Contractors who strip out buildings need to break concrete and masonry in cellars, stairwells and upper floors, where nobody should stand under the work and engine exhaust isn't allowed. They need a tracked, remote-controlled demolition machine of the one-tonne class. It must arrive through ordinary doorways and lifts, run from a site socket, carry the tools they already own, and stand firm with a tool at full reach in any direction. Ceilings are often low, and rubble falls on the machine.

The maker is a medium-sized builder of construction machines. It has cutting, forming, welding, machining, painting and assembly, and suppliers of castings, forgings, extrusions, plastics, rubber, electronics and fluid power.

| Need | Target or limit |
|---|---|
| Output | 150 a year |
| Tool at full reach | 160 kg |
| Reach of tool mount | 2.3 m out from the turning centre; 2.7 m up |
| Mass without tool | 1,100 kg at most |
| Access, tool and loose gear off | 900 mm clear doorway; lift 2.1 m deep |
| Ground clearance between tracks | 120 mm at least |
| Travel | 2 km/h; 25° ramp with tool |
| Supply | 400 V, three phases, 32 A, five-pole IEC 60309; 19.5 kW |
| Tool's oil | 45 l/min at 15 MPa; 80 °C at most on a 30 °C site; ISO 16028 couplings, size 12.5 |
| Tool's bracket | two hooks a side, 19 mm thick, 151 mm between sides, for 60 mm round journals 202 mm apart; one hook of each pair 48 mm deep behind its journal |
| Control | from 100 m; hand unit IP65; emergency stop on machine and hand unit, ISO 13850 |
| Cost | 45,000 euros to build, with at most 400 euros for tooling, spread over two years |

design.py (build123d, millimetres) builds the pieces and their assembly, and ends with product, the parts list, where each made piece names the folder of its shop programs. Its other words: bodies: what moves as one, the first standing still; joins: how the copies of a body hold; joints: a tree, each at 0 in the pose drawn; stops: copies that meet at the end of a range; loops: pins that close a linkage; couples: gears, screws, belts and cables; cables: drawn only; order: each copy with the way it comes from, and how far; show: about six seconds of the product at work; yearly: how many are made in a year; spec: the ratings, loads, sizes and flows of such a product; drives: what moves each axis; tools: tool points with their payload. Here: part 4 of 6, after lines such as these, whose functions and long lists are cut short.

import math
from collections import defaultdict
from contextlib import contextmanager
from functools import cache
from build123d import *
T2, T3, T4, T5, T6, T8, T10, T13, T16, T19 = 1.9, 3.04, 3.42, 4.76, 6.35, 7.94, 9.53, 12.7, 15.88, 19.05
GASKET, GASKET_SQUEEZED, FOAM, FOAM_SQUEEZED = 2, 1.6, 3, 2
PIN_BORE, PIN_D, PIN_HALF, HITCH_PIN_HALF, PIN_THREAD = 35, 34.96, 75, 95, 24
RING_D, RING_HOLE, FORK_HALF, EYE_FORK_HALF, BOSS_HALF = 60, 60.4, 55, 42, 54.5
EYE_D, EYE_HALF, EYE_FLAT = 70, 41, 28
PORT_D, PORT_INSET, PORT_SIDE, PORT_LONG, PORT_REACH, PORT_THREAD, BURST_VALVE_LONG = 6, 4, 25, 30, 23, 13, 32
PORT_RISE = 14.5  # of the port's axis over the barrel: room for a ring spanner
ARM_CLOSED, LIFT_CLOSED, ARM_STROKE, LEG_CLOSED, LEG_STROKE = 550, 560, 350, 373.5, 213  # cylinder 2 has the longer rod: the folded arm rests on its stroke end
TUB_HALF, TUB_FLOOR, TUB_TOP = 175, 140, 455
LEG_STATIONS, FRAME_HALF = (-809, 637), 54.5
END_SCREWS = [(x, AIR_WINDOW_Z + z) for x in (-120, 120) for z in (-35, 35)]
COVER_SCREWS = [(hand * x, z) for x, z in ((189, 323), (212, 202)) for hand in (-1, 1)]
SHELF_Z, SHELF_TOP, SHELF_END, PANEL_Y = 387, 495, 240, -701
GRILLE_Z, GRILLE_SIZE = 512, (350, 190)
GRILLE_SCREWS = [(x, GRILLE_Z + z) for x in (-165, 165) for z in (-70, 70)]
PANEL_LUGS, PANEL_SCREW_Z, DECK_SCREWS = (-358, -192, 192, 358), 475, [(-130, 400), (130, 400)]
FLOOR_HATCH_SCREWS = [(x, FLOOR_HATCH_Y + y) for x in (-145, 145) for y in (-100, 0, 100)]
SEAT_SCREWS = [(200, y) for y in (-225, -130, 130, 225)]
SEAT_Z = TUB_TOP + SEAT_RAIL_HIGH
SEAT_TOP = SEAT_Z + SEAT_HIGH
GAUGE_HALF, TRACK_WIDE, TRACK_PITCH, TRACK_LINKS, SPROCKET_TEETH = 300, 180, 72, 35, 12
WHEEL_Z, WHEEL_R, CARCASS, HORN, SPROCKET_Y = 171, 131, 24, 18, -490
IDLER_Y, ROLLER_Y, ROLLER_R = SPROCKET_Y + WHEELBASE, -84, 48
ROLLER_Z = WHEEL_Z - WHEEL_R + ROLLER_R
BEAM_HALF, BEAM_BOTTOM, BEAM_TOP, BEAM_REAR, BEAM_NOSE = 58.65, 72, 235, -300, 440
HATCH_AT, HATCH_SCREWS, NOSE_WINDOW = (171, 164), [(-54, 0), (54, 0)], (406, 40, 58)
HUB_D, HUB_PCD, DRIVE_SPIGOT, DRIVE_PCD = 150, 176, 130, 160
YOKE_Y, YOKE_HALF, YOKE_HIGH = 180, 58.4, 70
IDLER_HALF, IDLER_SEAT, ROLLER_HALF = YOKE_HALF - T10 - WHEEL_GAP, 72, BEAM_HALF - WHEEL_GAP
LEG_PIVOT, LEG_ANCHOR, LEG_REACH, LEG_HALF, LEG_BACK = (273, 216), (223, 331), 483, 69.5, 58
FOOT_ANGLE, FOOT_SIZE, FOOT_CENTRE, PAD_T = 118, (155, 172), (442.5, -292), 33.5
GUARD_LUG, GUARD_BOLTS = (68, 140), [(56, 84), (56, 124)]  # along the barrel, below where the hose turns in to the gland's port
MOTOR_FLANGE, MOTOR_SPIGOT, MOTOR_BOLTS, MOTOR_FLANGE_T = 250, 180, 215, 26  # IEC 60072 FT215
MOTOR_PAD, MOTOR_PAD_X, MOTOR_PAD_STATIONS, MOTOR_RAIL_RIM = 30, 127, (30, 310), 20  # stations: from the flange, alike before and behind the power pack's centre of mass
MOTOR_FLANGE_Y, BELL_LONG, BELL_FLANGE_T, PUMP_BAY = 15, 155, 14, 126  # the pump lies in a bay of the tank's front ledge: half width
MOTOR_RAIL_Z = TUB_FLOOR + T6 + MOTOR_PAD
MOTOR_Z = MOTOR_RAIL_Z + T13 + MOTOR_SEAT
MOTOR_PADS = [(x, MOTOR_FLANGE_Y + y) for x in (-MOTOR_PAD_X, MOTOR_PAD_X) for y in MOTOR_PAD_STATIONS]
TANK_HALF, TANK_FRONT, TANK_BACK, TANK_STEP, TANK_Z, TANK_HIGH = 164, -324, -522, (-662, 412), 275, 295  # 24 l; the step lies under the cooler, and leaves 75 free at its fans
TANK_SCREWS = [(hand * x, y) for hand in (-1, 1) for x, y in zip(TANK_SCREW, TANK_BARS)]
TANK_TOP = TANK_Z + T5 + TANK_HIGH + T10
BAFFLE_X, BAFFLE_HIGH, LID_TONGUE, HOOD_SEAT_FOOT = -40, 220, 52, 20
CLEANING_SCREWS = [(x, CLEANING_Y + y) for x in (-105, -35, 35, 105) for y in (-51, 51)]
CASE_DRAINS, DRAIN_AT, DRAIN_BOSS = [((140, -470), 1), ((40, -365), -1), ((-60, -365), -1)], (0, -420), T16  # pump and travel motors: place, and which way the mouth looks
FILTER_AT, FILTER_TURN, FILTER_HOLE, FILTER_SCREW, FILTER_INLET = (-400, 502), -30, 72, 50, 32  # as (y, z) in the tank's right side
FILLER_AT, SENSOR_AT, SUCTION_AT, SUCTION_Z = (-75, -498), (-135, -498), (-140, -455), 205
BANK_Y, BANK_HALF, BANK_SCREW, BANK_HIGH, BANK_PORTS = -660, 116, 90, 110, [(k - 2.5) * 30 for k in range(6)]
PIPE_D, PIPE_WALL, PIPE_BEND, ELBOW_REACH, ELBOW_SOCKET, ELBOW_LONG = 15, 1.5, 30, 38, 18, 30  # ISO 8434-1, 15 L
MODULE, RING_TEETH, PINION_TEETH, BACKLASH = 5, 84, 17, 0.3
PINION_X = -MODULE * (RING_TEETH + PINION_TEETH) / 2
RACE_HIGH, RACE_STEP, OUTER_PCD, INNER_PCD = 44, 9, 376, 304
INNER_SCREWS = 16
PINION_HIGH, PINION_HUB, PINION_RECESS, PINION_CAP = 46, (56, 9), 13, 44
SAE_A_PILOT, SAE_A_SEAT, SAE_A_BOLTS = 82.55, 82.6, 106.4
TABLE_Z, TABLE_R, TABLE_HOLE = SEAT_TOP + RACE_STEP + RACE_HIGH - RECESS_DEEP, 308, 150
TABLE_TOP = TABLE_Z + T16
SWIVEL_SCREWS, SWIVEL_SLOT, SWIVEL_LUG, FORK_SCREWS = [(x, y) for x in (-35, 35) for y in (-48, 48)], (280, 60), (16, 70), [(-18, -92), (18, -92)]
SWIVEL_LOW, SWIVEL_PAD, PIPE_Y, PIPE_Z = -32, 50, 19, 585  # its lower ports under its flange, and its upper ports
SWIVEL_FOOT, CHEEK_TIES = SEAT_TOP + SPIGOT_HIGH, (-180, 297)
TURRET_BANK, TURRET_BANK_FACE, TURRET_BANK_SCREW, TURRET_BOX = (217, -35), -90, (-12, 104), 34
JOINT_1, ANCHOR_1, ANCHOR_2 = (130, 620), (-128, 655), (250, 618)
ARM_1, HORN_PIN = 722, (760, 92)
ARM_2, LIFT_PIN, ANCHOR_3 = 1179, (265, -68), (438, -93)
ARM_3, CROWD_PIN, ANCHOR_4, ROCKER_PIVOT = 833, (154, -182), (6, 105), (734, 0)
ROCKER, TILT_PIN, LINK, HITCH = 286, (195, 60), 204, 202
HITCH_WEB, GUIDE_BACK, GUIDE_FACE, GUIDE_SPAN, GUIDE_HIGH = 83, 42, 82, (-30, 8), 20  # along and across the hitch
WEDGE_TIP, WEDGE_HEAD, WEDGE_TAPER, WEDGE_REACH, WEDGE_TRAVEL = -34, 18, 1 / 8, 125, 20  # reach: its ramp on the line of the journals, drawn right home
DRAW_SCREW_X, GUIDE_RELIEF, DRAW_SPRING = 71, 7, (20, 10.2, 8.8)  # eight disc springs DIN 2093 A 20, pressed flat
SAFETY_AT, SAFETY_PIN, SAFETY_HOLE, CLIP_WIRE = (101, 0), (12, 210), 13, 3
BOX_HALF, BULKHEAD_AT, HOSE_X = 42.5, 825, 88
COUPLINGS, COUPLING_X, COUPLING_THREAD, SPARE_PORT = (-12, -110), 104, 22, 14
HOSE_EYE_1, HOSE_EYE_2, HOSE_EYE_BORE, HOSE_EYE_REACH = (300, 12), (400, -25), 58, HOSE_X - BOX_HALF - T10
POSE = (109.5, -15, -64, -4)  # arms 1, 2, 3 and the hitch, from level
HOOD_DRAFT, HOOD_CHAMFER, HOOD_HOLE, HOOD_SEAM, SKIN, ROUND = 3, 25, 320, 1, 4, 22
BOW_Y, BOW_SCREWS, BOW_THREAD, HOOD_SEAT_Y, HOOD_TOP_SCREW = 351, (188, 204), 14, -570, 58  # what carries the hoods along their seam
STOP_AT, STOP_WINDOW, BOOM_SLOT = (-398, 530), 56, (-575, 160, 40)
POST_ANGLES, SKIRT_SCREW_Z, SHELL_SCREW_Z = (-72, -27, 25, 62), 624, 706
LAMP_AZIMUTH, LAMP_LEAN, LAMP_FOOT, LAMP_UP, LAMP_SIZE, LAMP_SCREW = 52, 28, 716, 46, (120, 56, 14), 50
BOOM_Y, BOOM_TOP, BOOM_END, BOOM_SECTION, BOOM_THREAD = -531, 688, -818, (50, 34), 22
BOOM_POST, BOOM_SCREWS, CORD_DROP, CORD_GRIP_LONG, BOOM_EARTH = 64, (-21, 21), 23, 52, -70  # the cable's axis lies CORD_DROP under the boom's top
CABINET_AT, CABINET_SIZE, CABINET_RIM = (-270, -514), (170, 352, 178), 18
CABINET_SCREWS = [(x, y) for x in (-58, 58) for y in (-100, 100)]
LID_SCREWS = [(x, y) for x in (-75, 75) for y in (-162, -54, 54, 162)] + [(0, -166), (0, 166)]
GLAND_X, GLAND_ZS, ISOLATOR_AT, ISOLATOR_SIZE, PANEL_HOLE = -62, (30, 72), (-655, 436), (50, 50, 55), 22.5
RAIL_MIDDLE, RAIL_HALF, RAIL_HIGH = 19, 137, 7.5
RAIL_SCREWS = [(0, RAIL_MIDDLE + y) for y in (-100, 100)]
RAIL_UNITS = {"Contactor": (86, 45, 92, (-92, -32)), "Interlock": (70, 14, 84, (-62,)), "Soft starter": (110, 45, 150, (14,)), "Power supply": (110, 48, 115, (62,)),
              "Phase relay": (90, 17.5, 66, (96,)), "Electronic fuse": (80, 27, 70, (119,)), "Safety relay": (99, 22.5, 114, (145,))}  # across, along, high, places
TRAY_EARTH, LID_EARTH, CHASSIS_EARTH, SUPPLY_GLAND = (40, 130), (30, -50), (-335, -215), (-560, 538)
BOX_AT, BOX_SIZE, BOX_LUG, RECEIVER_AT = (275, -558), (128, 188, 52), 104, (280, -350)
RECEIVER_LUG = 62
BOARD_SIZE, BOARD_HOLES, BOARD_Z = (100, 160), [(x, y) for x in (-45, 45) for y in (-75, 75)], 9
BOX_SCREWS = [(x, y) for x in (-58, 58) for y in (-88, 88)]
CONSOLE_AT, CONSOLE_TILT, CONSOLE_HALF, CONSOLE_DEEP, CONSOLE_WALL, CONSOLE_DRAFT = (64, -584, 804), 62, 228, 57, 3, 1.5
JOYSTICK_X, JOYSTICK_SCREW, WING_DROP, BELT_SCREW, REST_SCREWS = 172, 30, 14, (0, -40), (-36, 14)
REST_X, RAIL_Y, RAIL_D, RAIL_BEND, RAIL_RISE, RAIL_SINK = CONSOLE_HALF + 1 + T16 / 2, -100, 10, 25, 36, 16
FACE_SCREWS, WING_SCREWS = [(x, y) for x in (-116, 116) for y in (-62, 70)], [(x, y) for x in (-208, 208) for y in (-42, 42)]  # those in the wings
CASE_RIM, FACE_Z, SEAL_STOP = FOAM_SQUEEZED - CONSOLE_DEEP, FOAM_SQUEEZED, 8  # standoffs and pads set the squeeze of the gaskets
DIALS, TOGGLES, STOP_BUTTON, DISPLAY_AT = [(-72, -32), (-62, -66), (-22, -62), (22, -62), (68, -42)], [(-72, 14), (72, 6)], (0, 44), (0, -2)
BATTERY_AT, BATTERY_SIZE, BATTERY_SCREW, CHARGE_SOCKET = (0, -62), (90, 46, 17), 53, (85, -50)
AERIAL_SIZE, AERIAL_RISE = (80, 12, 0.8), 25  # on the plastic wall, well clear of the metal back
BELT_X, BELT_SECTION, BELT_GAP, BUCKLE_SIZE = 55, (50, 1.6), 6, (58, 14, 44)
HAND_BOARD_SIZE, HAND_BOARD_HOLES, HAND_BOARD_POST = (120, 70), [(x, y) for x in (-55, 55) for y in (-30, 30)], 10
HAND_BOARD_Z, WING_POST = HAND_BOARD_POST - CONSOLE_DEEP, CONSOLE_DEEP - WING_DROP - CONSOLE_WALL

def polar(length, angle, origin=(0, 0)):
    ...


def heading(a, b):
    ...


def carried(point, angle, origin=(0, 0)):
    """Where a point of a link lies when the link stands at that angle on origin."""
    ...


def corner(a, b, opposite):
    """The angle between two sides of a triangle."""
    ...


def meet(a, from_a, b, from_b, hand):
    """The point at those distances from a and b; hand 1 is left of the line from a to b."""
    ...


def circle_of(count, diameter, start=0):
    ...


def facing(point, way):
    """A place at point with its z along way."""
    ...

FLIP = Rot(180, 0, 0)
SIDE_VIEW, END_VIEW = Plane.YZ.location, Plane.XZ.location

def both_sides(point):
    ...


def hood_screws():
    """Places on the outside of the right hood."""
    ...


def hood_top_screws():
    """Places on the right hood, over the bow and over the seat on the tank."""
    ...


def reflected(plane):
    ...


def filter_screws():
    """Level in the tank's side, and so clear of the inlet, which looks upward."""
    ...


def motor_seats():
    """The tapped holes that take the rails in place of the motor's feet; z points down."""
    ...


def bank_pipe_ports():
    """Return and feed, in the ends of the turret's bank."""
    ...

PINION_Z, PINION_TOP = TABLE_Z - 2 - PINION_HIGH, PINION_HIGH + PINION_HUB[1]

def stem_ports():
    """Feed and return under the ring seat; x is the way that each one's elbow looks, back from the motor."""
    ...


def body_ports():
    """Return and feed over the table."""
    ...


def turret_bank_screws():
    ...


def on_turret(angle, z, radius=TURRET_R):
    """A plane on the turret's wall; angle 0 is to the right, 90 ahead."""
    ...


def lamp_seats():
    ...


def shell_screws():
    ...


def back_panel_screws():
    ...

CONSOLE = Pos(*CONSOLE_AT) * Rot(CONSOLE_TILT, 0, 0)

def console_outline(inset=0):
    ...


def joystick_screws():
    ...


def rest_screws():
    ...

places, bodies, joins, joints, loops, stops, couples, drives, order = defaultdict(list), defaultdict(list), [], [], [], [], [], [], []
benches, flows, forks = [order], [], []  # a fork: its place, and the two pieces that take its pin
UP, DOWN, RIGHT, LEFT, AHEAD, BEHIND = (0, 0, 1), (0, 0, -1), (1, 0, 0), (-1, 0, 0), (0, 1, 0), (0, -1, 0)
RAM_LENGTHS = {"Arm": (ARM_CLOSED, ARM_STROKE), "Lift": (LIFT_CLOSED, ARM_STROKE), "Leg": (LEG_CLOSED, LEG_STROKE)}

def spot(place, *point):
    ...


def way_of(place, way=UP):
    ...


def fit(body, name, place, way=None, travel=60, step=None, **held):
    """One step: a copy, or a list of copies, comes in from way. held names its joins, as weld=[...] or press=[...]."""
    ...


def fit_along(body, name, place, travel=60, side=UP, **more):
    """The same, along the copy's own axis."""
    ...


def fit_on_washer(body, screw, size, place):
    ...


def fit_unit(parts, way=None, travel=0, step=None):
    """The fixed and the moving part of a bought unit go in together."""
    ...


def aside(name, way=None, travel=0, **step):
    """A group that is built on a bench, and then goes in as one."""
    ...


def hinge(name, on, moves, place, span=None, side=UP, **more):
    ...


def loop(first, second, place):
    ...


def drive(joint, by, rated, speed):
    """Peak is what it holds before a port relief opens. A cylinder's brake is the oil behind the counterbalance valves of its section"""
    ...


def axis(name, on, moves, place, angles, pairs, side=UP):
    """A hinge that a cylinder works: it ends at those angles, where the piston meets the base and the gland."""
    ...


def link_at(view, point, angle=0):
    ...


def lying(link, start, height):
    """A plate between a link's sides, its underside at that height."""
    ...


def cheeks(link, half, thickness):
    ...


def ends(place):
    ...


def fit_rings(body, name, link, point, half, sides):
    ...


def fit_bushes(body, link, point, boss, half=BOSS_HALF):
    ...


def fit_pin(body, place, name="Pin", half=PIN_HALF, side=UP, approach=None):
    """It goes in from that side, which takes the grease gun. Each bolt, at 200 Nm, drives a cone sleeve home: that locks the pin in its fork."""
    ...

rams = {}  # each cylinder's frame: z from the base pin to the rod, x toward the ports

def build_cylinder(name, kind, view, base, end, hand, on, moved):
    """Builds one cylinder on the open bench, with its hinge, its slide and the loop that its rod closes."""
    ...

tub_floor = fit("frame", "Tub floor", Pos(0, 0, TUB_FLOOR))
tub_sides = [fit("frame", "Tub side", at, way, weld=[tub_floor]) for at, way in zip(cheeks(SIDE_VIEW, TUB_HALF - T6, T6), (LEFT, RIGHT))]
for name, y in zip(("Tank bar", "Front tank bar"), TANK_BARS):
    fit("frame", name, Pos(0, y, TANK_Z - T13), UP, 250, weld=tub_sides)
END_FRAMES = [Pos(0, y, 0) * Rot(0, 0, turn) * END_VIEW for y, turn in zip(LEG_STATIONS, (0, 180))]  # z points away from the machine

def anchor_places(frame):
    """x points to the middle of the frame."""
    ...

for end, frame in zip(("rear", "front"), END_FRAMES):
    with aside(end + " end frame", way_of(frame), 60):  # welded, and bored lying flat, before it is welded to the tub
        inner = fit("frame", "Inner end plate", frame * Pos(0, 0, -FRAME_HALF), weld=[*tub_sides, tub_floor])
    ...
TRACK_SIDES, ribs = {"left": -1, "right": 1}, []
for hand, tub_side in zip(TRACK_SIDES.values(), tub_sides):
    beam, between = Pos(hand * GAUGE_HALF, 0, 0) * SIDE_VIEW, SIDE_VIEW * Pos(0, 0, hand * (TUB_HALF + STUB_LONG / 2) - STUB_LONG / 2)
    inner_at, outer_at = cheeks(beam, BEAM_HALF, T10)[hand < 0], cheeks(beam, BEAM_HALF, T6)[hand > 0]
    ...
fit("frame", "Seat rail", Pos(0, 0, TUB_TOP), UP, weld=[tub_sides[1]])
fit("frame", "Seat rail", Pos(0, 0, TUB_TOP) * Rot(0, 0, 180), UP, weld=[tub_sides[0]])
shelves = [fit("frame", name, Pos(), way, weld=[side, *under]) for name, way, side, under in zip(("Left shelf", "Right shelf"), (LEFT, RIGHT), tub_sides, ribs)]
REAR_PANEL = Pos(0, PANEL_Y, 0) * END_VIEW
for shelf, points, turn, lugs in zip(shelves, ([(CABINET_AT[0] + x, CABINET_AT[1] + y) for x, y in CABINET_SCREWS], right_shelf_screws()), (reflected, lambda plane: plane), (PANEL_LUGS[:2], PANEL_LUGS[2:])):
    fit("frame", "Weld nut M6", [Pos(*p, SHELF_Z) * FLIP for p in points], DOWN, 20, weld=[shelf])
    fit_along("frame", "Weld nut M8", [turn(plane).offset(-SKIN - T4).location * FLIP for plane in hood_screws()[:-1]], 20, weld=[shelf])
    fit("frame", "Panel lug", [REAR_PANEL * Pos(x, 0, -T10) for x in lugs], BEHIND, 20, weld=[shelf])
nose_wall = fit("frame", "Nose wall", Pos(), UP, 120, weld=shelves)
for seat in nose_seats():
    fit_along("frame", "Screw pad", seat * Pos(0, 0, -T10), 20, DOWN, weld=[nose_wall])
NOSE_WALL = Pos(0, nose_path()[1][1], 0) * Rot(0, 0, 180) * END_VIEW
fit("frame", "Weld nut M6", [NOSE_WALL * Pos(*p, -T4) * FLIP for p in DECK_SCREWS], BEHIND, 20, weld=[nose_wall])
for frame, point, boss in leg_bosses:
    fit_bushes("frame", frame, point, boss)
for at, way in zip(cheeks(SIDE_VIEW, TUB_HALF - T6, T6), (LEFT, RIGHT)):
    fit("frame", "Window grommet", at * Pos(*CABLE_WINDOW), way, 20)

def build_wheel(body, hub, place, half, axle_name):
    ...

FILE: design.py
# The two tracks
for side, hand in TRACK_SIDES.items():
    out, centre = (hand, 0, 0), hand * GAUGE_HALF
    across = lambda y, z: Plane((centre, y, z), x_dir=(0, 1, 0), z_dir=out).location
    seat = across(SPROCKET_Y, WHEEL_Z) * Pos(0, 0, -BEAM_HALF)
    motor = fit_unit([("frame", "Travel motor", seat * Rot(0, 0, 90 - 90 * hand)), (side + " sprocket", "Travel hub", seat)], out, 80)
    for points in (circle_of(6, DRIVE_PCD)[:4], circle_of(6, DRIVE_PCD)[4:]):
        fit_along("frame", "Bolt M10x20", [seat * Pos(p[0], hand * p[1], -T10) * FLIP for p in points], 140)
    sprocket = fit(side + " sprocket", "Sprocket", seat * Pos(0, 0, BEAM_HALF - T19 / 2), out, 100)
    fit(side + " sprocket", "Cap screw M10x35", [seat * Pos(*p, BEAM_HALF + T19 / 2) for p in circle_of(8, HUB_PCD)], out, 90)
    roller_at, idler_at = across(ROLLER_Y, ROLLER_Z), across(IDLER_Y, WHEEL_Z)
    with aside(side + " roller set", DOWN, 100):
        roller = fit(side + " roller", "Roller", roller_at)
        build_wheel(side + " roller", roller, roller_at, ROLLER_HALF, "Roller axle")
    fit("frame", "Tensioner", Plane((centre, T13, WHEEL_Z), x_dir=out, z_dir=AHEAD).location, step={"path": [[0, 15, 0], [0, 0, -200]]})
    with aside(side + " idler set", path=[[0, 15, 0], [0, 0, -320]]):
        yoke = fit("frame", "Yoke back", Pos(centre, YOKE_Y + T13, WHEEL_Z) * END_VIEW)
        for at, way in zip(cheeks(Pos(centre, 0, WHEEL_Z) * SIDE_VIEW, YOKE_HALF - T10, T10), (LEFT, RIGHT)):
            fit("frame", "Yoke arm", at, way, weld=[yoke])
        with aside(side + " idler wheel", AHEAD, 200):
            hub = fit(side + " idler", "Idler hub", idler_at)
            idler = fit_along(side + " idler", "Idler disc", idler_at * Pos(0, 0, -T19 / 2), press=[hub])
            build_wheel(side + " idler", hub, idler_at, IDLER_HALF, "Idler axle")
    # To tension a track: slacken the idler's two bolts, pump up the ram through the hatch, and tighten them again
    for at, bolt in ((roller_at, "Bolt M12x25"), (idler_at, "Bolt M12x35")):
        for end, wall in zip(ends(at), (T10, T6)):
            fit_along("frame", bolt, end * Pos(0, 0, BEAM_HALF + wall), 38)
    hatch = across(*HATCH_AT) * Pos(0, 0, BEAM_HALF + T6)
    fit("frame", "Hatch", hatch, out)
    fit("frame", "Screw M5x8", [hatch * Pos(*p, T3) for p in HATCH_SCREWS], out)
    track = fit("frame", "Track", Pos(centre, SPROCKET_Y, WHEEL_Z) * SIDE_VIEW, step={"in_place": "wound"})
    for joint, at in ((" track", seat), (" idler", idler_at), (" roller", roller_at)):
        hinge(side + joint, "frame", side + joint.replace("track", "sprocket"), at, side=(0, 0, -hand))
    couples.append({"follows": side + " idler", "drive": side + " track", "between": [idler, sprocket], "belt": track})
    couples.append({"follows": side + " roller", "drive": side + " track", "between": [roller, sprocket], "belt": track})
    drive(side + " track", motor, 900, 290)  # 400 cm3 at 18 MPa, 80 % efficient


def build_board_box(body, place):
    fit(body, "Board box", place, UP, 100)
    fit(body, "Screw M6x12", [place * Pos(0, y, 4) for y in (-BOX_LUG, BOX_LUG)], UP, 20)
    fit(body, "Valve board", place * Pos(0, 0, BOARD_Z), UP)
    fit(body, "Cap screw M3x8", [place * Pos(*p, BOARD_Z + 1.6) for p in BOARD_HOLES], UP)
    fit(body, "Box lid", place * Pos(0, 0, BOX_SIZE[2]), UP)
    fit(body, "Cap screw M4x12", [place * Pos(*p, BOX_SIZE[2] + 4) for p in BOX_SCREWS], UP, 20)


# Valves, tank and power pack
TANK, TANK_WALLS, TANK_LID = (Pos(0, 0, z) for z in (TANK_Z, TANK_Z + T5, TANK_TOP))
DRAIN_PORTS = [TANK * Plane((x, y + hand * (PORT_REACH - 2), -PORT_RISE), x_dir=DOWN, z_dir=(0, -hand, 0)).location for (x, y), hand in CASE_DRAINS]
FILTER = Pos(TANK_HALF + T10, *FILTER_AT) * SIDE_VIEW * Rot(0, 0, FILTER_TURN)
with aside("tank", path=[[0, -15, 0], [0, 0, 450]]):  # its suction pipe slides in under the front bar
    floor = fit("frame", "Tank floor", TANK)
    fit("frame", "Suction pipe", Pos(*SUCTION_AT, SUCTION_Z), DOWN, weld=[floor])
    fit("frame", "Port block", DRAIN_PORTS, DOWN, weld=[floor])
    fit("frame", "Drain boss", TANK * Pos(*DRAIN_AT, -DRAIN_BOSS), DOWN, weld=[floor])
    walls = [fit("frame", "Tank back", TANK_WALLS, UP, weld=[floor]), fit("frame", "Tank front", TANK_WALLS * Plane((0, TANK_FRONT, 0), x_dir=UP, z_dir=BEHIND).location, UP, weld=[floor])]
    fit("frame", "Tank baffle", TANK_WALLS * Plane((BAFFLE_X, (TANK_FRONT + TANK_BACK) / 2, 0), x_dir=UP, z_dir=RIGHT).location, RIGHT, 200, weld=[floor, *walls])
    walls += [fit("frame", name, at, way, weld=[floor, *walls]) for name, at, way in zip(("Tank side", "Filter side"), cheeks(TANK_WALLS * SIDE_VIEW, TANK_HALF - T3, T3), (LEFT, RIGHT))]
    fit("frame", "Filter boss", FILTER * Pos(0, 0, -T10), RIGHT, weld=walls[-1:])
    lid = fit("frame", "Tank lid", TANK_LID * Pos(0, 0, -T10), UP, weld=walls)
    fit("frame", "Boom post", TANK_LID * Pos(0, BOOM_Y) * SIDE_VIEW * Pos(0, 0, -T19 / 2), UP, weld=[lid])
    fit("frame", "Hood seat", TANK_LID * Pos(0, HOOD_SEAT_Y) * END_VIEW * Pos(0, 0, -T13 / 2), UP, weld=[lid])
    # The tank is pickled and flushed through its cleaning hole before it is closed
    fit("frame", "Drain plug", TANK * Pos(*DRAIN_AT, -DRAIN_BOSS) * FLIP, DOWN, 20)
    fit("frame", "Tank gasket", TANK_LID, UP)
    fit("frame", "Tank cover", TANK_LID * Pos(0, 0, GASKET_SQUEEZED), UP)
    fit("frame", "Bolt M6x12", [TANK_LID * Pos(*p, GASKET_SQUEEZED + T3) for p in CLEANING_SCREWS], UP, 20)
    fit("frame", "Return filter", FILTER, RIGHT, 200)
    fit("frame", "Cap screw M8x16", [FILTER * Pos(*p, 8) for p in filter_screws()], RIGHT)
    fit("frame", "Filler", TANK_LID * Pos(*FILLER_AT), UP, 100)
    fit("frame", "Oil sensor", TANK_LID * Pos(*SENSOR_AT), UP, 200)
fit("frame", "Bolt M10x16", [TANK * Pos(*p, T5) for p in TANK_SCREWS], UP, 25)
LOWER_BANK = Pos(0, BANK_Y, TUB_FLOOR + T6) * Rot(0, 0, -90)
fit("frame", "Valve bank", LOWER_BANK, step={"path": [[0, 165, 0], [0, 0, -250]]})
fit("frame", "Screw M10x20", [LOWER_BANK * Pos(0, y, -T6) * FLIP for y in (-BANK_SCREW, BANK_SCREW)], DOWN, 35)
fit("frame", "Floor hatch", Pos(0, 0, TUB_FLOOR - T6), DOWN)
fit("frame", "Countersunk screw M6x12", [Pos(*p, TUB_FLOOR - T6 + 0.1) * FLIP for p in FLOOR_HATCH_SCREWS], DOWN, 20)
MOTOR = Plane((0, MOTOR_FLANGE_Y, MOTOR_Z), x_dir=RIGHT, z_dir=BEHIND).location
PUMP = MOTOR * Pos(0, 0, BELL_LONG)
with aside("power pack", UP, 400):
    motor = fit("frame", "Motor", MOTOR)
    for side, hand in TRACK_SIDES.items():
        with aside(side + " motor rail", DOWN, 60):
            fit("frame", "Motor rail", Pos(0, MOTOR_FLANGE_Y, MOTOR_RAIL_Z + T13 / 2) * Rot(0, 90 - 90 * hand, 0) * Pos(0, 0, -T13 / 2))
            pads = [Pos(x, y, TUB_FLOOR + T6) for x, y in MOTOR_PADS if x * hand > 0]
            fit("frame", "Motor pad", pads, DOWN)
            fit("frame", "Lock nut M10", [pad * Pos(0, 0, MOTOR_PAD + T13) for pad in pads], UP, 20)
        fit("frame", "Cap screw M10x35", [MOTOR * seat * Pos(0, 0, T13) for seat in motor_seats() if seat.position.X * hand > 0], DOWN, 40)  # set with threadlocker
    coupling = fit("frame", "Jaw coupling", MOTOR, BEHIND, 80, clamp=[motor])
    fit("frame", "Bell housing", MOTOR, BEHIND, 160)
    fit("frame", "Bolt M12x35", [MOTOR * Pos(*p, BELL_FLANGE_T) for p in circle_of(4, MOTOR_BOLTS, 45)], BEHIND, 50)
    fit("frame", "Pump", PUMP, BEHIND, clamp=[coupling])  # its half of the coupling is clamped on first, and the jaws slide together
    fit("frame", "Bolt M10x25", [PUMP * Pos(*p, 12) for p in both_sides((SAE_A_BOLTS / 2, 0))], BEHIND, 30)
fit("frame", "Screw M10x16", [Pos(*p, TUB_FLOOR) * FLIP for p in MOTOR_PADS], DOWN)
fit("frame", "Hood bow", Pos(0, BOW_Y, 0) * END_VIEW * Pos(0, 0, -T13 / 2), UP, 250)
fit("frame", "Screw M6x16", [Pos(*p, SHELF_Z) * FLIP for x in BOW_SCREWS for p in both_sides((x, BOW_Y))], DOWN, 20)

# Electrics on the shelves
CABINET, LOWER_BOX, RECEIVER = (Pos(*at, SHELF_Z + T4) for at in (CABINET_AT, BOX_AT, RECEIVER_AT))
CABINET_TOP = CABINET * Pos(0, 0, CABINET_SIZE[2])
CABINET_LID = CABINET_TOP * Pos(0, 0, T6 + GASKET_SQUEEZED)
CABINET_STOP, ISOLATOR = (Plane((CABINET_AT[0] - CABINET_SIZE[0] / 2 - proud, *at), x_dir=UP, z_dir=LEFT).location for at, proud in ((STOP_AT, T10 + T3), (ISOLATOR_AT, 0)))
SUPPLY = Pos(CABINET_AT[0] + CABINET_SIZE[0] / 2, *SUPPLY_GLAND) * SIDE_VIEW
EARTHS = {"tray": CABINET * Plane((TRAY_EARTH[0], T3 - CABINET_SIZE[1] / 2, TRAY_EARTH[1]), x_dir=LEFT, z_dir=AHEAD).location,
          "lid": CABINET_LID * Pos(*LID_EARTH) * Rot(0, 0, -90) * FLIP, "chassis": Pos(*CHASSIS_EARTH, SHELF_Z + T4),
          "boom": Pos(0, BOOM_Y + BOOM_EARTH, BOOM_TOP - T3) * Rot(0, 0, -90) * FLIP}


def fit_earth(name, thickness, *path):
    """A stud of its own, on a spot that is left bare of paint."""
    fit_along("frame", "Bolt M6x16", EARTHS[name] * Pos(0, 0, -thickness) * FLIP, 20)
    fit("frame", "Earth terminal", EARTHS[name], step={"path": list(path)})
    fit("frame", "Lock nut M6", EARTHS[name] * Pos(0, 0, 1), step={"path": list(path)})


fit_earth("chassis", T4, [0, 0, 150])
# The cabinet is welded tight, and every screw through its walls is set with thread sealant.
# With the soft starter bypassed it holds about 42 W, which its 0.3 m2 of steel and the shelf shed at 17 K over the air
with aside("cabinet", UP, 300):
    tray = fit("frame", "Cabinet tray", CABINET)
    fit("frame", "Weld nut M5", [CABINET * Pos(*p) * FLIP for p in RAIL_SCREWS], DOWN, 20, weld=[tray])
    walls = [fit("frame", name, at, way, weld=[tray]) for name, at, way in zip(("Cabinet front", "Cabinet side"), cheeks(CABINET * SIDE_VIEW, CABINET_SIZE[0] / 2 - T3, T3), (LEFT, RIGHT))]
    fit("frame", "Cabinet rim", CABINET_TOP, UP, weld=[tray, *walls])
    boss = fit("frame", "Stop boss", CABINET_STOP * Pos(0, 0, -T10 - T3), LEFT, weld=walls[:1])
    fit("frame", "Stop plate", CABINET_STOP * Pos(0, 0, -T3), LEFT, weld=[boss])
    fit("frame", "Stop button", CABINET_STOP, LEFT, 40)
    fit("frame", "Button nut", CABINET_STOP * Pos(0, 0, -T3) * FLIP, step={"path": [[60, 0, 0], [0, 0, 100]]})
    fit("frame", "Supply gland", SUPPLY, RIGHT, 20)
    fit("frame", "Supply nut", SUPPLY * Pos(0, 0, -T3) * FLIP, step={"path": [[-40, 0, 0], [0, 0, 100]]})
    rail = fit("frame", "DIN rail", CABINET * Pos(0, RAIL_MIDDLE, T3), UP, 220)
    fit("frame", "Screw M5x8", [CABINET * Pos(*p, T3 + 1) for p in RAIL_SCREWS], UP, 220)
    fit_earth("tray", T3, [0, 45, 0], [0, 0, 100])
    fit("frame", "Cabinet gland", [CABINET * facing((GLAND_X, CABINET_SIZE[1] / 2, z), AHEAD) for z in GLAND_ZS], AHEAD, 20)
    fit("frame", "Gland nut", [CABINET * facing((GLAND_X, CABINET_SIZE[1] / 2 - T3, z), BEHIND) for z in GLAND_ZS], step={"path": [[0, -45, 0], [40, 0, 0], [0, 0, 200]]})
fit("frame", "Bolt M6x12", [CABINET * Pos(*p, T3) for p in CABINET_SCREWS], UP, 20)
fit("frame", "Isolator", ISOLATOR * Pos(0, 0, -T3) * FLIP, step={"path": [[30, 20, 0], [0, 0, 200]]})
fit("frame", "Isolator handle", ISOLATOR, LEFT, 50)
for name, (*_, stations) in RAIL_UNITS.items():
    fit("frame", name, [CABINET * Pos(0, y, T3 + RAIL_HIGH) for y in stations], UP, 200, snap=[rail])
fit("frame", "Cabinet gasket", CABINET_TOP * Pos(0, 0, T6), UP)
with aside("cabinet lid", UP, 60):
    fit("frame", "Cabinet lid", CABINET_LID)
    fit_earth("lid", T5, [0, 0, -20])
fit("frame", "Screw M5x12", [CABINET_LID * Pos(*p, T5) for p in LID_SCREWS], UP)
build_board_box("frame", LOWER_BOX)
fit("frame", "Receiver", RECEIVER, UP, 120)
fit("frame", "Screw M6x12", [RECEIVER * Pos(0, y, 4) for y in (-RECEIVER_LUG, RECEIVER_LUG)], UP, 20)

# Slew ring and turret
SWIVEL_AT = Pos(0, 0, SWIVEL_FOOT)
with aside("ring seat with swivel", UP, 80):  # the elbows and their hoses are made up on the bench, with the seat on edge
    fit("frame", "Ring seat", Pos(0, 0, SEAT_Z))
    fit_unit([("frame", "Swivel stem", SWIVEL_AT), ("turret", "Swivel body", SWIVEL_AT)], UP, 70)
    fit("frame", "Cap screw M8x25", [SWIVEL_AT * Pos(*p, 10) for p in SWIVEL_SCREWS], UP)
    for port in stem_ports():
        fit("frame", "Port elbow", SWIVEL_AT * port, step={"path": [way_of(port, (0, 0, 15)), [0, 0, -40]]})
fit("frame", "Countersunk screw M12x35", [Pos(*p, SEAT_TOP - 0.1) for screw in SEAT_SCREWS for p in both_sides(screw)], UP)
races = fit_unit([("frame", "Outer race", Pos(0, 0, SEAT_TOP)), ("turret", "Inner race", Pos(0, 0, SEAT_TOP))], UP, 60)
fit("frame", "Cap screw M12x45", [Pos(*p, SEAT_TOP + RACE_HIGH - 13) for p in circle_of(12, OUTER_PCD)], UP, 70)
SLEW_MOTOR, UPPER_BANK = Pos(PINION_X, 0, TABLE_TOP), Pos(*TURRET_BANK, TABLE_TOP)
with aside("turret", UP, 150):
    table = fit("turret", "Turret table", Pos(0, 0, TABLE_Z))
    with aside("tower", UP, 200):  # welded, and bored lying flat, before it is welded to the table
        left_at, right_at = cheeks(SIDE_VIEW, FORK_HALF, T13)
        left = fit("turret", "Turret cheek", left_at, weld=[table])
        ties = fit("turret", "Cheek tie", [SIDE_VIEW * Pos(y, TABLE_TOP) * Rot(0, 0, 90) * Rot(-90, 0, 0) for y in CHEEK_TIES], RIGHT, weld=[table, left])
        turret_cheeks = left, fit("turret", "Turret cheek", right_at, RIGHT, weld=[table, *ties])
        fit_rings("turret", "Short ring", SIDE_VIEW, JOINT_1, FORK_HALF, turret_cheeks)
        for point in (ANCHOR_1, ANCHOR_2):
            fit_rings("turret", "Long ring", SIDE_VIEW, point, EYE_FORK_HALF, turret_cheeks)
    posts = [Pos(on_turret(a, 0, 0).origin) * Rot(0, 0, a) * END_VIEW * Pos(0, 0, -T13 / 2) for angle in POST_ANGLES for a in (angle, 180 - angle)]
    fit("turret", "Cover post", posts, UP, weld=[table])
    slew_motor = fit_unit([("turret", "Slew motor", SLEW_MOTOR), ("pinion", "Slew shaft", SLEW_MOTOR)], UP, 80)
    fit("turret", "Cap screw M12x30", [SLEW_MOTOR * Pos(0, y, 14) for y in (-SAE_A_BOLTS / 2, SAE_A_BOLTS / 2)], UP)
    pinion = fit("pinion", "Pinion", Pos(PINION_X, 0, PINION_Z), DOWN)
    fit("pinion", "Pinion cap", Pos(PINION_X, 0, PINION_Z + PINION_RECESS) * FLIP, DOWN)
    fit("pinion", "Bolt M8x20", Pos(PINION_X, 0, PINION_Z + PINION_RECESS - T6) * FLIP, DOWN)  # set with threadlocker
fit("turret", "Cap screw M12x35", [Pos(*p, TABLE_TOP) for p in circle_of(INNER_SCREWS, INNER_PCD, 180 / INNER_SCREWS)], UP, 260)
fit("turret", "Swivel fork", Pos(0, 0, TABLE_TOP), UP, 200)
fit("turret", "Cap screw M8x16", [Pos(*p, TABLE_TOP + T6) for p in FORK_SCREWS], UP, 200)
elbows = [fit_along("turret", "Port elbow", SWIVEL_AT * port) for port in body_ports()]
fit("turret", "Turret bank", UPPER_BANK, UP, 200)
fit("turret", "Cap screw M10x130", [Pos(*p, TABLE_TOP + BANK_HIGH) for p in turret_bank_screws()], UP, 150)
for name, hand, elbow, port in zip(("Return pipe", "Feed pipe"), (-1, 1), elbows, bank_pipe_ports()):  # each nut bites its cutting ring into the pipe
    with aside(name.lower() + " with elbow", path=[[0, 20 * hand, 0], [0, 0, 200]]):
        pipe = fit("turret", name, Pos(SWIVEL_PAD + ELBOW_REACH, TURRET_BANK[1] + hand * (BANK_HALF + ELBOW_REACH), PIPE_Z), crimp=[elbow])
        fit("turret", "Port elbow", UPPER_BANK * port, RIGHT, 20, crimp=[pipe])
hinge("slew", "frame", "turret", Pos(0, 0, TABLE_Z))
hinge("pinion", "turret", "pinion", SLEW_MOTOR)
couples.append({"follows": "pinion", "drive": "slew", "ratio": RING_TEETH / PINION_TEETH, "between": [pinion, races[0]]})
drive("slew", slew_motor, 1800, 36)  # 160 cm3 at 18 MPa, 80 % efficient, through 84 : 17

JOINT_2 = polar(ARM_1, POSE[0], JOINT_1)
JOINT_3 = polar(ARM_2, POSE[1], JOINT_2)
JOINT_4 = polar(ARM_3, POSE[2], JOINT_3)
ROCKER_AT, HITCH_END = carried(ROCKER_PIVOT, POSE[2], JOINT_3), polar(HITCH, POSE[3], JOINT_4)
ROCKER_END = meet(ROCKER_AT, ROCKER, HITCH_END, LINK, 1)
FIRST, SECOND, THIRD, TOOL = (link_at(SIDE_VIEW, at, angle) for at, angle in zip((JOINT_1, JOINT_2, JOINT_3, JOINT_4), POSE))
ROCK, TIE = link_at(SIDE_VIEW, ROCKER_AT, heading(ROCKER_AT, ROCKER_END)), link_at(SIDE_VIEW, ROCKER_END, heading(ROCKER_END, HITCH_END))
RAM_KINDS = ("Arm", "Lift", "Arm", "Arm")
RAM_PINS = [(ANCHOR_1, carried(HORN_PIN, POSE[0], JOINT_1)), (ANCHOR_2, carried(LIFT_PIN, POSE[1], JOINT_2)),
            (carried(ANCHOR_3, POSE[1], JOINT_2), carried(CROWD_PIN, POSE[2], JOINT_3)),
            (carried(ANCHOR_4, POSE[2], JOINT_3), carried(TILT_PIN, heading(ROCKER_AT, ROCKER_END), ROCKER_AT))]

def swing(pivot, base, end, length):
    sides, hand = (math.dist(pivot, base), math.dist(pivot, end)), math.copysign(1, math.sin(math.radians(heading(pivot, end) - heading(pivot, base))))
    return hand * (corner(*sides, length) - corner(*sides, math.dist(base, end)))


def tilt(length):
    rocker_end = polar(ROCKER, heading(ROCKER_AT, ROCKER_END) + swing(ROCKER_AT, *RAM_PINS[3], length), ROCKER_AT)
    return heading(JOINT_4, meet(JOINT_4, HITCH, rocker_end, LINK, -1)) - POSE[3]


def build_box(body, link, side_name, half, thickness, webs, bosses, rings):
    """An arm's weldment: two sides, webs between them, bushed bosses right through, and rings for the forks."""
    left_at, right_at = cheeks(link, half, thickness)
    left = fit(body, side_name, left_at)
    plates = [fit(body, name, lying(link, start, height), RIGHT, weld=[left]) for name, start, height in webs]
    sides = left, fit(body, side_name, right_at, RIGHT, weld=plates)
    tubes = [fit(body, "Boss", link * Pos(*point, -BOSS_HALF), RIGHT, 120, weld=sides) for point in bosses]
    for name, point in rings:
        fit_rings(body, name, link, point, FORK_HALF if name == "Short ring" else EYE_FORK_HALF, sides)
    return sides, list(zip(bosses, tubes))


def fit_hose_eyes(body, link, point, wall, sides):
    for hand, side in zip((-1, 1), sides):
        at = link * Plane((*point, hand * wall), x_dir=(0, 0, hand), z_dir=RIGHT).location
        fit(body, "Hose eye", at, (hand, 0, 0), weld=[side])
        fit_along(body, "Hose grommet", at * Pos(HOSE_EYE_REACH, 0), 20)


def fit_arm_cylinder(number, hand, on, moved, way, travel):
    base, end = RAM_PINS[number - 1]
    with aside(f"cylinder {number} unit", way, travel):
        parts = build_cylinder(f"cylinder {number}", RAM_KINDS[number - 1], SIDE_VIEW, base, end, hand, on, moved)
    fit_pin(on, SIDE_VIEW * Pos(*base), side=DOWN)
    return parts


with aside("arm 1 weldment", way_of(FIRST, RIGHT), 150):
    sides, bosses = build_box("arm 1", FIRST, "First arm side", BOX_HALF, T10, [("First arm web", 25, -24), ("First arm web", 25, 30)], [(0, 0), (ARM_1, 0)], [("Long ring", HORN_PIN)])
    fit_hose_eyes("arm 1", FIRST, HOSE_EYE_1, BOX_HALF + T10, sides)
    for point, boss in bosses:
        fit_bushes("arm 1", FIRST, point, boss)
fit_pin("turret", FIRST, approach=[200, 150, 0])
cylinders = [fit_arm_cylinder(1, -1, "turret", "arm 1", (0, -0.5, 0.866), 300)]
fit_pin("arm 1", FIRST * Pos(*HORN_PIN))
cylinders.append(fit_arm_cylinder(2, 1, "turret", "arm 2", UP, 300))
with aside("arm 2 weldment", way_of(FIRST, RIGHT), 300):
    sides, _ = build_box("arm 2", SECOND, "Second arm side", FORK_HALF, T8, [("Second arm top", 60, 26.5), ("Second arm bottom", 345, -32)], [],
                         [("Short ring", (0, 0)), ("Long ring", LIFT_PIN), ("Long ring", ANCHOR_3), ("Short ring", (ARM_2, 0))])
    fit_hose_eyes("arm 2", SECOND, HOSE_EYE_2, FORK_HALF + T8, sides)
    BULKHEADS = [SECOND * Plane((BULKHEAD_AT + (hand > 0) * T10, 0, 0), x_dir=(0, 0, hand), z_dir=(-hand, 0, 0)).location for hand in (-1, 1)]
    plates = [fit("arm 2", "Bulkhead", at, way, weld=[side]) for at, way, side in zip(BULKHEADS, (LEFT, RIGHT), sides)]
    fit_along("arm 2", "Coupling shield", lying(SECOND, BULKHEAD_AT, 40), weld=[*plates, *sides])
    fit_along("arm 2", "Tool coupling", [SECOND * facing((BULKHEAD_AT + T10, v, x), RIGHT) for v in COUPLINGS for x in (-COUPLING_X, COUPLING_X)])
fit_pin("arm 2", SECOND)
fit_pin("arm 2", SECOND * Pos(*LIFT_PIN))
with aside("arm 3 weldment", way_of(SECOND, RIGHT), 300):
    _, bosses = build_box("arm 3", THIRD, "Third arm side", BOX_HALF, T8, [("Third arm top", 21, 22), ("Third arm bottom", 25, -43)], [(0, 0), ROCKER_PIVOT, (ARM_3, 0)],
                          [("Long ring", CROWD_PIN), ("Long ring", ANCHOR_4)])
    for point, boss in bosses:
        fit_bushes("arm 3", THIRD, point, boss)
fit_pin("arm 2", THIRD)
cylinders.append(fit_arm_cylinder(3, 1, "arm 2", "arm 3", way_of(SECOND, (0.5, -0.866, 0)), 200))
fit_pin("arm 3", THIRD * Pos(*CROWD_PIN))
cylinders.append(fit_arm_cylinder(4, -1, "arm 3", "rocker", way_of(THIRD, AHEAD), 200))
with aside("hitch weldment", way_of(TOOL, RIGHT), 150):
    web = fit("hitch", "Hitch web", TOOL * Pos(HITCH_WEB + T19 / 2, -25) * Rot(0, 0, 90) * Rot(-90, 0, 0))
    plates = [fit("hitch", "Hitch plate", at, way, weld=[web]) for at, way in zip(cheeks(TOOL, PIN_HALF - T19, T19), (LEFT, RIGHT))]
    for point in ((0, 0), (HITCH, 0)):
        fit_rings("hitch", "Short ring", TOOL, point, PIN_HALF, plates)
    for at, way, plate in zip(cheeks(TOOL, PIN_HALF, GUIDE_HIGH), (LEFT, RIGHT), plates):
        guide = fit("hitch", "Wedge guide", at, way, weld=[plate])
        fit("hitch", "Wedge cheek", cheeks(TOOL, PIN_HALF + GUIDE_HIGH, T6)[way == RIGHT], way, weld=[guide])
        head = at * facing((DRAW_SCREW_X, GUIDE_SPAN[1] + WEDGE_HEAD, GUIDE_HIGH / 2), AHEAD)
        fit_along("hitch", "Hitch wedge", at * Pos(0, 0, (GUIDE_HIGH - T19) / 2), 70, AHEAD)
        fit_along("hitch", "Wedge spring", head, 20)
        fit_along("hitch", "Cap screw M10x65", head * Pos(0, 0, DRAW_SPRING[2]), 70)
    safety = TOOL * Pos(*SAFETY_AT, PIN_HALF + GUIDE_HIGH + T6)
    pin = fit_along("hitch", "Safety pin", safety, SAFETY_PIN[1] + 10)
    fit_along("hitch", "Safety clip", safety * Pos(0, 0, 5.5 - SAFETY_PIN[1]), 30, RIGHT, snap=[pin])
fit_pin("hitch", TOOL, "Hitch pin", HITCH_PIN_HALF)
with aside("link weldment", way_of(TIE, LEFT), 150):
    bar = fit("link", "Link bar", TIE * Pos(0, 0, -T19 / 2))
    bosses = [(point, fit("link", "Boss", TIE * Pos(*point, -BOSS_HALF), RIGHT, 120, weld=[bar])) for point in ((0, 0), (LINK, 0))]
    for point, boss in bosses:
        fit_bushes("link", TIE, point, boss)
fit_pin("hitch", TOOL * Pos(HITCH, 0), "Hitch pin", HITCH_PIN_HALF)
plates = []
for end, at, way in zip(ends(ROCK * Pos(*TILT_PIN)), cheeks(ROCK, PIN_HALF - T19, T19), (LEFT, RIGHT)):
    fit("rocker", "Spacer", end * Pos(0, 0, EYE_HALF + 0.5), way)
    plates.append(fit("rocker", "Rocker", at, way))
for point in ((0, 0), TILT_PIN, (ROCKER, 0)):  # the three pins tie the two plates
    forks.append((ROCK * Pos(*point), plates))
    fit_pin("rocker", ROCK * Pos(*point))
UPPER_BOX = UPPER_BANK * Pos(TURRET_BOX, 0, BANK_HIGH)
build_board_box("turret", UPPER_BOX)

STROKE_ENDS = [(closed, closed + stroke) for closed, stroke in map(RAM_LENGTHS.get, RAM_KINDS)]
for k, (pivot, on, moves, place) in enumerate(((JOINT_1, "turret", "arm 1", FIRST), (JOINT_2, "arm 1", "arm 2", SECOND), (JOINT_3, "arm 2", "arm 3", THIRD))):
    axis(f"joint {k + 1}", on, moves, place, [swing(pivot, *RAM_PINS[k], length) for length in STROKE_ENDS[k]], cylinders[k])
# Cylinder 2 stands on the turret, so arm 2 is raised before arm 1 goes forward.
for joint in joints:
    if joint["name"] in ("cylinder 1", "joint 1", "joint 2"):
        joint["after"] = {"cylinder 1": 0, "joint 1": 0} if joint["name"] == "joint 2" else {"cylinder 2": 190}
axis("tool tilt", "arm 3", "hitch", TOOL, [tilt(length) for length in STROKE_ENDS[3]], cylinders[3])
hinge("rocker", "arm 3", "rocker", ROCK)
hinge("link", "rocker", "link", TIE)
loop("link", "hitch", TOOL * Pos(HITCH, 0))

# The rear wall, and the covers over both ends of the tub
COOLER = Plane((0, PANEL_Y, GRILLE_Z), x_dir=LEFT, z_dir=AHEAD).location
with aside("rear panel with cooler", UP, 320):
    panel = fit("frame", "Rear panel", REAR_PANEL)
    fit("frame", "Weld nut M6", [REAR_PANEL * Pos(*p) * FLIP for p in DECK_SCREWS], AHEAD, 20, weld=[panel])
    fit("frame", "Cooler", COOLER, AHEAD)
    fit("frame", "Rear grille", REAR_PANEL * Pos(0, 0, T3), BEHIND, 20)
    fit("frame", "Bolt M8x16", [REAR_PANEL * Pos(*p, T3 + T2) for p in GRILLE_SCREWS], BEHIND, 20)
fit("frame", "Bolt M8x12", [REAR_PANEL * Pos(x, PANEL_SCREW_Z, T3) for x in PANEL_LUGS], BEHIND, 15)
fit("frame", "Deck cover", Pos(), BEHIND, 200)
fit("frame", "Bolt M6x12", [REAR_PANEL * Pos(*p, 2 * T3) for p in DECK_SCREWS], BEHIND, 20)
fit("frame", "Deck cover", NOSE_WALL * (REAR_PANEL * Pos(0, 0, T3)).inverse(), UP, 150)
fit("frame", "Bolt M6x12", [NOSE_WALL * Pos(*p, T3) for p in DECK_SCREWS], AHEAD, 20)

# The legs. The machine is slung and lashed at their four feet, round the 35 pins of the cylinders' rods: 2.5 kN each, where they bear 56
LEG_PIN = meet(LEG_PIVOT, LEG_REACH, LEG_ANCHOR, LEG_CLOSED, -1)
LEG_SWING, leg_stops = -swing(LEG_PIVOT, LEG_ANCHOR, LEG_PIN, LEG_CLOSED + LEG_STROKE), {}
LEGS = {f"{end} {side} leg": Pos(0, y, 0) * Rot(0, 0, 90 - 90 * hand) * END_VIEW for end, y in zip(("rear", "front"), LEG_STATIONS) for side, hand in TRACK_SIDES.items()}
for frame, names in zip(END_FRAMES, (list(LEGS)[:2], list(LEGS)[2:])):
    for name in names:
        view = LEGS[name]
        with aside(name + " cylinder unit", UP, 200):
            leg_stops[name] = build_cylinder(name + " cylinder", "Leg", view, LEG_ANCHOR, LEG_PIN, 1, "frame", name)
            guard_at = rams[name + " cylinder"] * Rot(90, 0, 0)
            with aside(name + " guard", way_of(guard_at, RIGHT), 200):
                guard = fit(name + " cylinder barrel", "Leg guard", guard_at)
                fit_along(name + " cylinder barrel", "Guard fin", guard_at, side=LEFT, weld=[guard])
            fit_along(name + " cylinder barrel", "Bolt M10x16", [guard_at * Pos(*p, T5) for p in GUARD_BOLTS], 20)
    fit_along("frame", "Anchor pin", anchor_places(frame), 130)  # it turns in its eye a few times a day, and is packed with grease behind the seals
    fit_along("frame", "End cover", frame * Pos(0, 0, FRAME_HALF))
    fit_along("frame", "Screw M8x12", [frame * Pos(*p, FRAME_HALF + T3) for p in COVER_SCREWS])
    fit_along("frame", "End grille", frame * Pos(0, 0, FRAME_HALF + T3))
    fit_along("frame", "Bolt M8x16", [frame * Pos(*p, FRAME_HALF + T3 + T2) for p in END_SCREWS])
for name, view in LEGS.items():
    leg = link_at(view, LEG_PIVOT, heading(LEG_PIVOT, LEG_PIN) - 90)
    foot = lying(leg * Rot(0, 0, FOOT_ANGLE), *FOOT_CENTRE) * FLIP
    with aside(name + " weldment", way_of(view, RIGHT), 300):
        back = fit(name, "Leg back", leg * Pos(LEG_BACK, 0) * Rot(0, 0, 90) * Rot(-90, 0, 0))
        sides = [fit_along(name, "Leg side", at, side=way, weld=[back]) for at, way in zip(cheeks(leg, LEG_HALF - T6, T6), (DOWN, UP))]
        sole = fit_along(name, "Foot plate", foot, weld=sides)
        fit_rings(name, "Long ring", leg, (0, LEG_REACH), EYE_FORK_HALF, sides)
        doublers = [fit_along(name, "Leg doubler", at, side=way, weld=[side]) for at, way, side in zip(cheeks(leg, LEG_HALF, T5), (DOWN, UP), sides)]
        joins += [[ring, doubler, "weld"] for ring, doubler in zip(fit_rings(name, "Short ring", leg, (0, 0), FORK_HALF, sides), doublers)]
        fit_along(name, "Foot pad", foot * Pos(0, 0, T10), glue=[sole])  # bonded with two-part rubber cement
    outer_end = UP if way_of(view)[1] * view.position.Y > 0 else DOWN
    for point in ((0, 0), (0, LEG_REACH)):
        fit_pin(name, leg * Pos(*point), side=outer_end)
    axis(name, "frame", name, leg, (0, LEG_SWING), leg_stops[name], DOWN)

# Covers
for name, hand, turn in (("Right hood", 1, lambda plane: plane), ("Left hood", -1, reflected)):
    fit("frame", name, Pos(), step={"path": [[0, 6, 0], [450 * hand, 0, 0]]})
    for screw, size, planes in (("Screw M8x20", 8, hood_screws()), ("Screw M6x16", 6, hood_top_screws())):
        for plane in planes:
            fit_on_washer("frame", screw, size, turn(plane).location)
CORD_GRIP = Pos(0, BOOM_END - T10, BOOM_TOP - CORD_DROP) * END_VIEW
with aside("boom", UP, 80):
    boom = fit("frame", "Boom", Pos(0, BOOM_Y, BOOM_TOP))
    fit("frame", "Boom end", CORD_GRIP * Pos(0, 0, -T10), BEHIND, weld=[boom])
    fit("frame", "Cord grip", CORD_GRIP, BEHIND, 20)
    fit_earth("boom", T3, [0, 0, -50])
fit("frame", "Screw M10x20", [Pos(0, BOOM_Y + y, BOOM_TOP) for y in BOOM_SCREWS], UP)
with aside("turret top with lamps", path=[[0, 0, 90], [0, -380, 0], [0, 0, 600]]):
    fit("turret", "Turret top", Pos())
    for seat in lamp_seats():
        painted = seat * Pos(0, 0, 0.1)
        fit_along("turret", "Lamp", painted)
        fit_along("turret", "Lamp guard", painted * Pos(0, 0, LAMP_SIZE[2]))
        fit_along("turret", "Screw M5x30", [painted * Pos(*p, LAMP_SIZE[2] + T3) for p in both_sides((LAMP_SCREW, 0))])
        fit_along("turret", "Lock nut M5", [seat * Pos(*p, -SKIN) * FLIP for p in both_sides((LAMP_SCREW, 0))], 15)
for plane in shell_screws()[2:]:
    fit_on_washer("turret", "Screw M6x16", 6, plane.offset(-0.25).location)
for name, way, turn in (("Right skirt", RIGHT, lambda a: a), ("Left skirt", LEFT, lambda a: 180 - a)):
    fit("turret", name, Pos(), step={"path": [[60 * way[0], 0, 0], [0, 0, 150]]})
    for angle in POST_ANGLES[1:]:
        fit_along("turret", "Bolt M6x12", on_turret(turn(angle), SKIRT_SCREW_Z).location, 20)
fit("turret", "Turret back", Pos(), BEHIND, 10, step={"path": [[0, -10, 0], [0, 0, 150]]})
for plane in back_panel_screws():
    fit_along("turret", "Screw M6x16", plane.location, 18)

BACK = CONSOLE * Pos(0, 0, -CONSOLE_DEEP - T3)
AERIAL = CONSOLE * Pos(0, console_outline(CONSOLE_WALL).bounding_box().max.Y, CASE_RIM) * Rot(90 + CONSOLE_DRAFT, 0, 0) * Pos(0, AERIAL_RISE)
BATTERY, FACE = BACK * Pos(*BATTERY_AT, -FOAM_SQUEEZED), CONSOLE * Pos(0, 0, FACE_Z + T5)
# The console is sealed to IP65: three gaskets of closed-cell foam, squeezed by a third; controls with seals of their own; thread sealant on every screw through its walls
with aside("console", UP, 200):
    back = fit("frame", "Console back", BACK)
    with aside("battery with gasket", way_of(BACK, DOWN), 30):
        fit("frame", "Battery", BATTERY)
        fit_along("frame", "Battery gasket", BATTERY, 30)
    fit_along("frame", "Charge socket", BACK * Pos(*CHARGE_SOCKET) * FLIP, 20)
    fit_along("frame", "Screw M3x8", [BATTERY * Pos(*p, -3) * FLIP for p in both_sides((BATTERY_SCREW, 0))], 15)
    for name, screw, points in (("Standoff M3", "Screw M3x6", HAND_BOARD_HOLES), ("Standoff M4", "Screw M4x10", FACE_SCREWS), ("Wing standoff", "Screw M4x10", WING_SCREWS)):
        fit_along("frame", name, [BACK * Pos(*p, T3) for p in points])
        fit_along("frame", screw, [BACK * Pos(*p) * FLIP for p in points])
    fit_along("frame", "Console board", CONSOLE * Pos(0, 0, HAND_BOARD_Z))
    fit_along("frame", "Screw M3x6", [CONSOLE * Pos(*p, HAND_BOARD_Z + 1.6) for p in HAND_BOARD_HOLES])
    fit_along("frame", "Back gasket", BACK * Pos(0, 0, T3), glue=[back])
    with aside("console case with aerial", way_of(CONSOLE), 60):
        case = fit("frame", "Console case", CONSOLE)
        fit("frame", "Aerial", AERIAL, way_of(CONSOLE, (0, -0.5, -0.866)), glue=[case])
    fit_along("frame", "Screw M4x10", [CONSOLE * Pos(*p, -WING_DROP) for p in WING_SCREWS], 20)
    fit_along("frame", "Face gasket", CONSOLE)
    with aside("console face with controls", way_of(CONSOLE), 60):
        face = fit("frame", "Console face", FACE * Pos(0, 0, -T5))
        for name, points in (("Stop button", [STOP_BUTTON]), ("Dial", DIALS), ("Toggle", TOGGLES)):
            fit_along("frame", name, [FACE * Pos(*p) for p in points])
        fit_along("frame", "Button nut", FACE * Pos(*STOP_BUTTON, -T5) * FLIP)
        fit_along("frame", "Display", FACE * Pos(*DISPLAY_AT), glue=[face])
    fit_along("frame", "Screw M4x16", [FACE * Pos(*p) for p in FACE_SCREWS], 20)
    fit_along("frame", "Joystick", [CONSOLE * Pos(*p, -WING_DROP) for p in both_sides((JOYSTICK_X, 0))])
    fit_along("frame", "Tapping screw 3.5x13", [CONSOLE * Pos(*p, 4 - WING_DROP) for p in joystick_screws()], 20)
    rests = [fit("frame", "Console rest", CONSOLE * SIDE_VIEW * Pos(0, 0, hand * REST_X - T16 / 2), (hand, 0, 0), rests=[hood]) for hand, hood in ((-1, "Left hood-1"), (1, "Right hood-1"))]
    fit_along("frame", "Screw M4x10", [BACK * Pos(*p) * FLIP for p in rest_screws()], 15)
    guard_rail = fit_along("frame", "Console rail", CONSOLE * Pos(0, RAIL_Y, -WING_DROP), glue=rests)
    for hand in (-1, 1):
        cheek = CONSOLE * Plane((hand * (REST_X + T16 / 2), *BELT_SCREW), x_dir=(0, 1, -0.3), z_dir=(hand, 0, 0)).location
        fit_along("frame", "Belt bracket", cheek)
        fit_along("frame", "Wing screw", cheek * Pos(0, 0, T3), 30)
belt = fit("frame", "Belt", Pos(BELT_X, 0, 0), step={"in_place": "tied"}, tie=[guard_rail])  # passed round the rail, and buckled
fit("frame", "Belt buckle", Pos(BELT_X, 0, 0), DOWN, 30, clamp=[belt])

MAINS_PLUG, TRAILING_PLUG, SOCKET = facing((171, -788, 774.5), (0.29, 1, 0.04)), facing((160, -160, 929), (-0.08, -1, 0)), facing((150, 300, 1180), (0, 1, -0.55))
fit_unit([("mains plug", name, MAINS_PLUG) for name in ("Plug cap", "Plug body", "Plug ring")], (-0.5, -0.75, 0.4), 100)
fit("trailing plug", "Trailing plug", TRAILING_PLUG, UP)
fit("socket", "Socket", SOCKET, RIGHT)
for name, carrier, place in (("mains plug", "frame", MAINS_PLUG), ("trailing plug", "turret", TRAILING_PLUG), ("socket", "arm 2", SOCKET)):
    hinge(name, carrier, name, place, slack=True)


# ---------------------------------------------------------------- hoses and cables

# Oil: tank, pump (54 l/min, 18 MPa), and from its tee to the lower bank (two tracks, four legs) and through the swivel and two pipes to the turret's bank (slew, four cylinders, tool).
#   The turret's bank returns through the swivel and the lower bank, and both through cooler and filter.
#   The load signal runs from the turret's bank through the swivel and the lower bank to the pump's regulator. Pump and travel motors drain into the tank, the slew motor into the return.
#   Counterbalance valves (pilot 4 : 1) hold each cylinder, and meter it down under an overrunning load. The motors carry their own, and their spools open both lines to the tank at rest:
#   the shuttle of each spring-applied brake is fed from the spool's side of those valves, so the brake sets when the stick is let go, whatever the slope.
#   The cooler sheds 6 kW at 35 K over the 37 C under the hoods on a site at 30 C: 72 C in the tank. Over 80 C the lower valve board throttles the tool.
#   Hoses are ISO 11237 R17, 21 MPa, with swivel nuts: DN 6 bends at 50 and DN 12 at 90; the DN 4 of signals and drains at 40. Before and after the cooler they are EN 854 2TE, which bends at 70.
# Rail 400 V, 32 A, three phases, from the plug on 5 x 6 mm2: isolator, two reversing contactors, soft starter, 18.5 kW motor on 4 x 6 mm2 with its PTC pair.
#   The phase relay feeds the coil of the one contactor that turns the pump the right way, through the interlock, which holds the other out.
#   The soft starter trips at 32 A, which is the machine's 19.5 kW, and reports the current to the lower valve board, which throttles the valves to stay under that.
#   The earth core ends on the cabinet's stud, and runs on from there to the lid, the chassis, the boom and the motor.
# Rail 24 V, 20 A, from the power supply through the electronic fuse, on 2.5 mm2:
#   2 A: safety relay, held in by the stop button and the receiver's stop relay in series; the receiver's reset relay resets it through both mirror contacts.
#     Its three contacts feed the phase relay's contacts (0.2 A) and the valve rail of each board. The receiver's run relay starts and stops the soft starter
#   12 A: lower valve board: 12 coils of the lower bank (0.7 A each, four at a time), two cooler fans (3.3 A each), oil sensor, pressure sensor, motor current, receiver on CAN
#   8 A: upper valve board, through the slip ring (6 x 10 A): 12 coils of the turret's bank (six at a time), two lamps (0.75 A each), pressure sensor
#   Each board regulates the current of each section by its shunt, and opens its valve rail when the rail's own shunt shows more than it has asked for
# Rail 7.2 V, 0.3 A, from the console's battery through one toggle: console board, which reads joysticks, dials, start toggle and stop button, and drives display, radio and aerial.
#   Each stick's axis has two opposed tracks, which must agree; its buttons enable the movements and run the tool only while they are held
cables = []
SIGNAL_HOSE, HOSE, MAIN_HOSE, SUCTION_HOSE, WRAP, MAINS, TRUNK, HARNESS, LEAD, EARTH, PAIR, WIRE = 8, 13, 20, 36, 50, 20, 18, 10, 6, 5, 4, 3
WRAP_FINISH, EARTH_FINISH = "#1b1c20 plastic", "green plastic"
HOSE_END, WRAP_BEND, WRAP_TURN = {SIGNAL_HOSE: 30, HOSE: 40, MAIN_HOSE: 55}, 110, 520  # a crimped end's length; the bend under joint 2, and where on arm 1 it starts


def on(body, *points, place=Pos()):
    return [(body, Vector(spot(place, *point)), None) for point in points]


def leaving(body, point, way, straight=0, place=Pos()):
    """Out of a port, gland or terminal along way, and straight for the length of its fitting."""
    start, way = Vector(spot(place, *point)), Vector(way_of(place, way)).normalized()
    return [(body, start + way * run, way) for run in sorted({0, straight})]


def into(stretch):
    return [(body, point, None if way is None else -way) for body, point, way in stretch[::-1]]


def lay(diameter, *stretches, finish="black rubber"):
    """A hose or cable through the points of its stretches; where no way is given, it heads along the arc through its neighbours."""
    stations = [station for stretch in stretches for station in stretch]
    chords = [after[1] - here[1] for here, after in zip(stations, stations[1:])]
    arcs = [chords[0], *(a * (b.length / a.length) + b * (a.length / b.length) for a, b in zip(chords, chords[1:])), chords[-1]]
    cables.append({"d": diameter, "finish": finish, "through": [[body, [round(v, 1) for v in point], [round(v, 3) for v in (arc.normalized() if way is None else way)]]
                                                                for (body, point, way), arc in zip(stations, arcs)]})


def from_port(body, size, point, way, place=Pos()):
    return leaving(body, point, way, HOSE_END[size], place)


def from_lower_bank(size, x, y, z):
    """A port in the front (x = -1) or the back (x = 1) of the lower bank."""
    return from_port("frame", size, (52 * x, y, z), (x, 0, 0), LOWER_BANK)
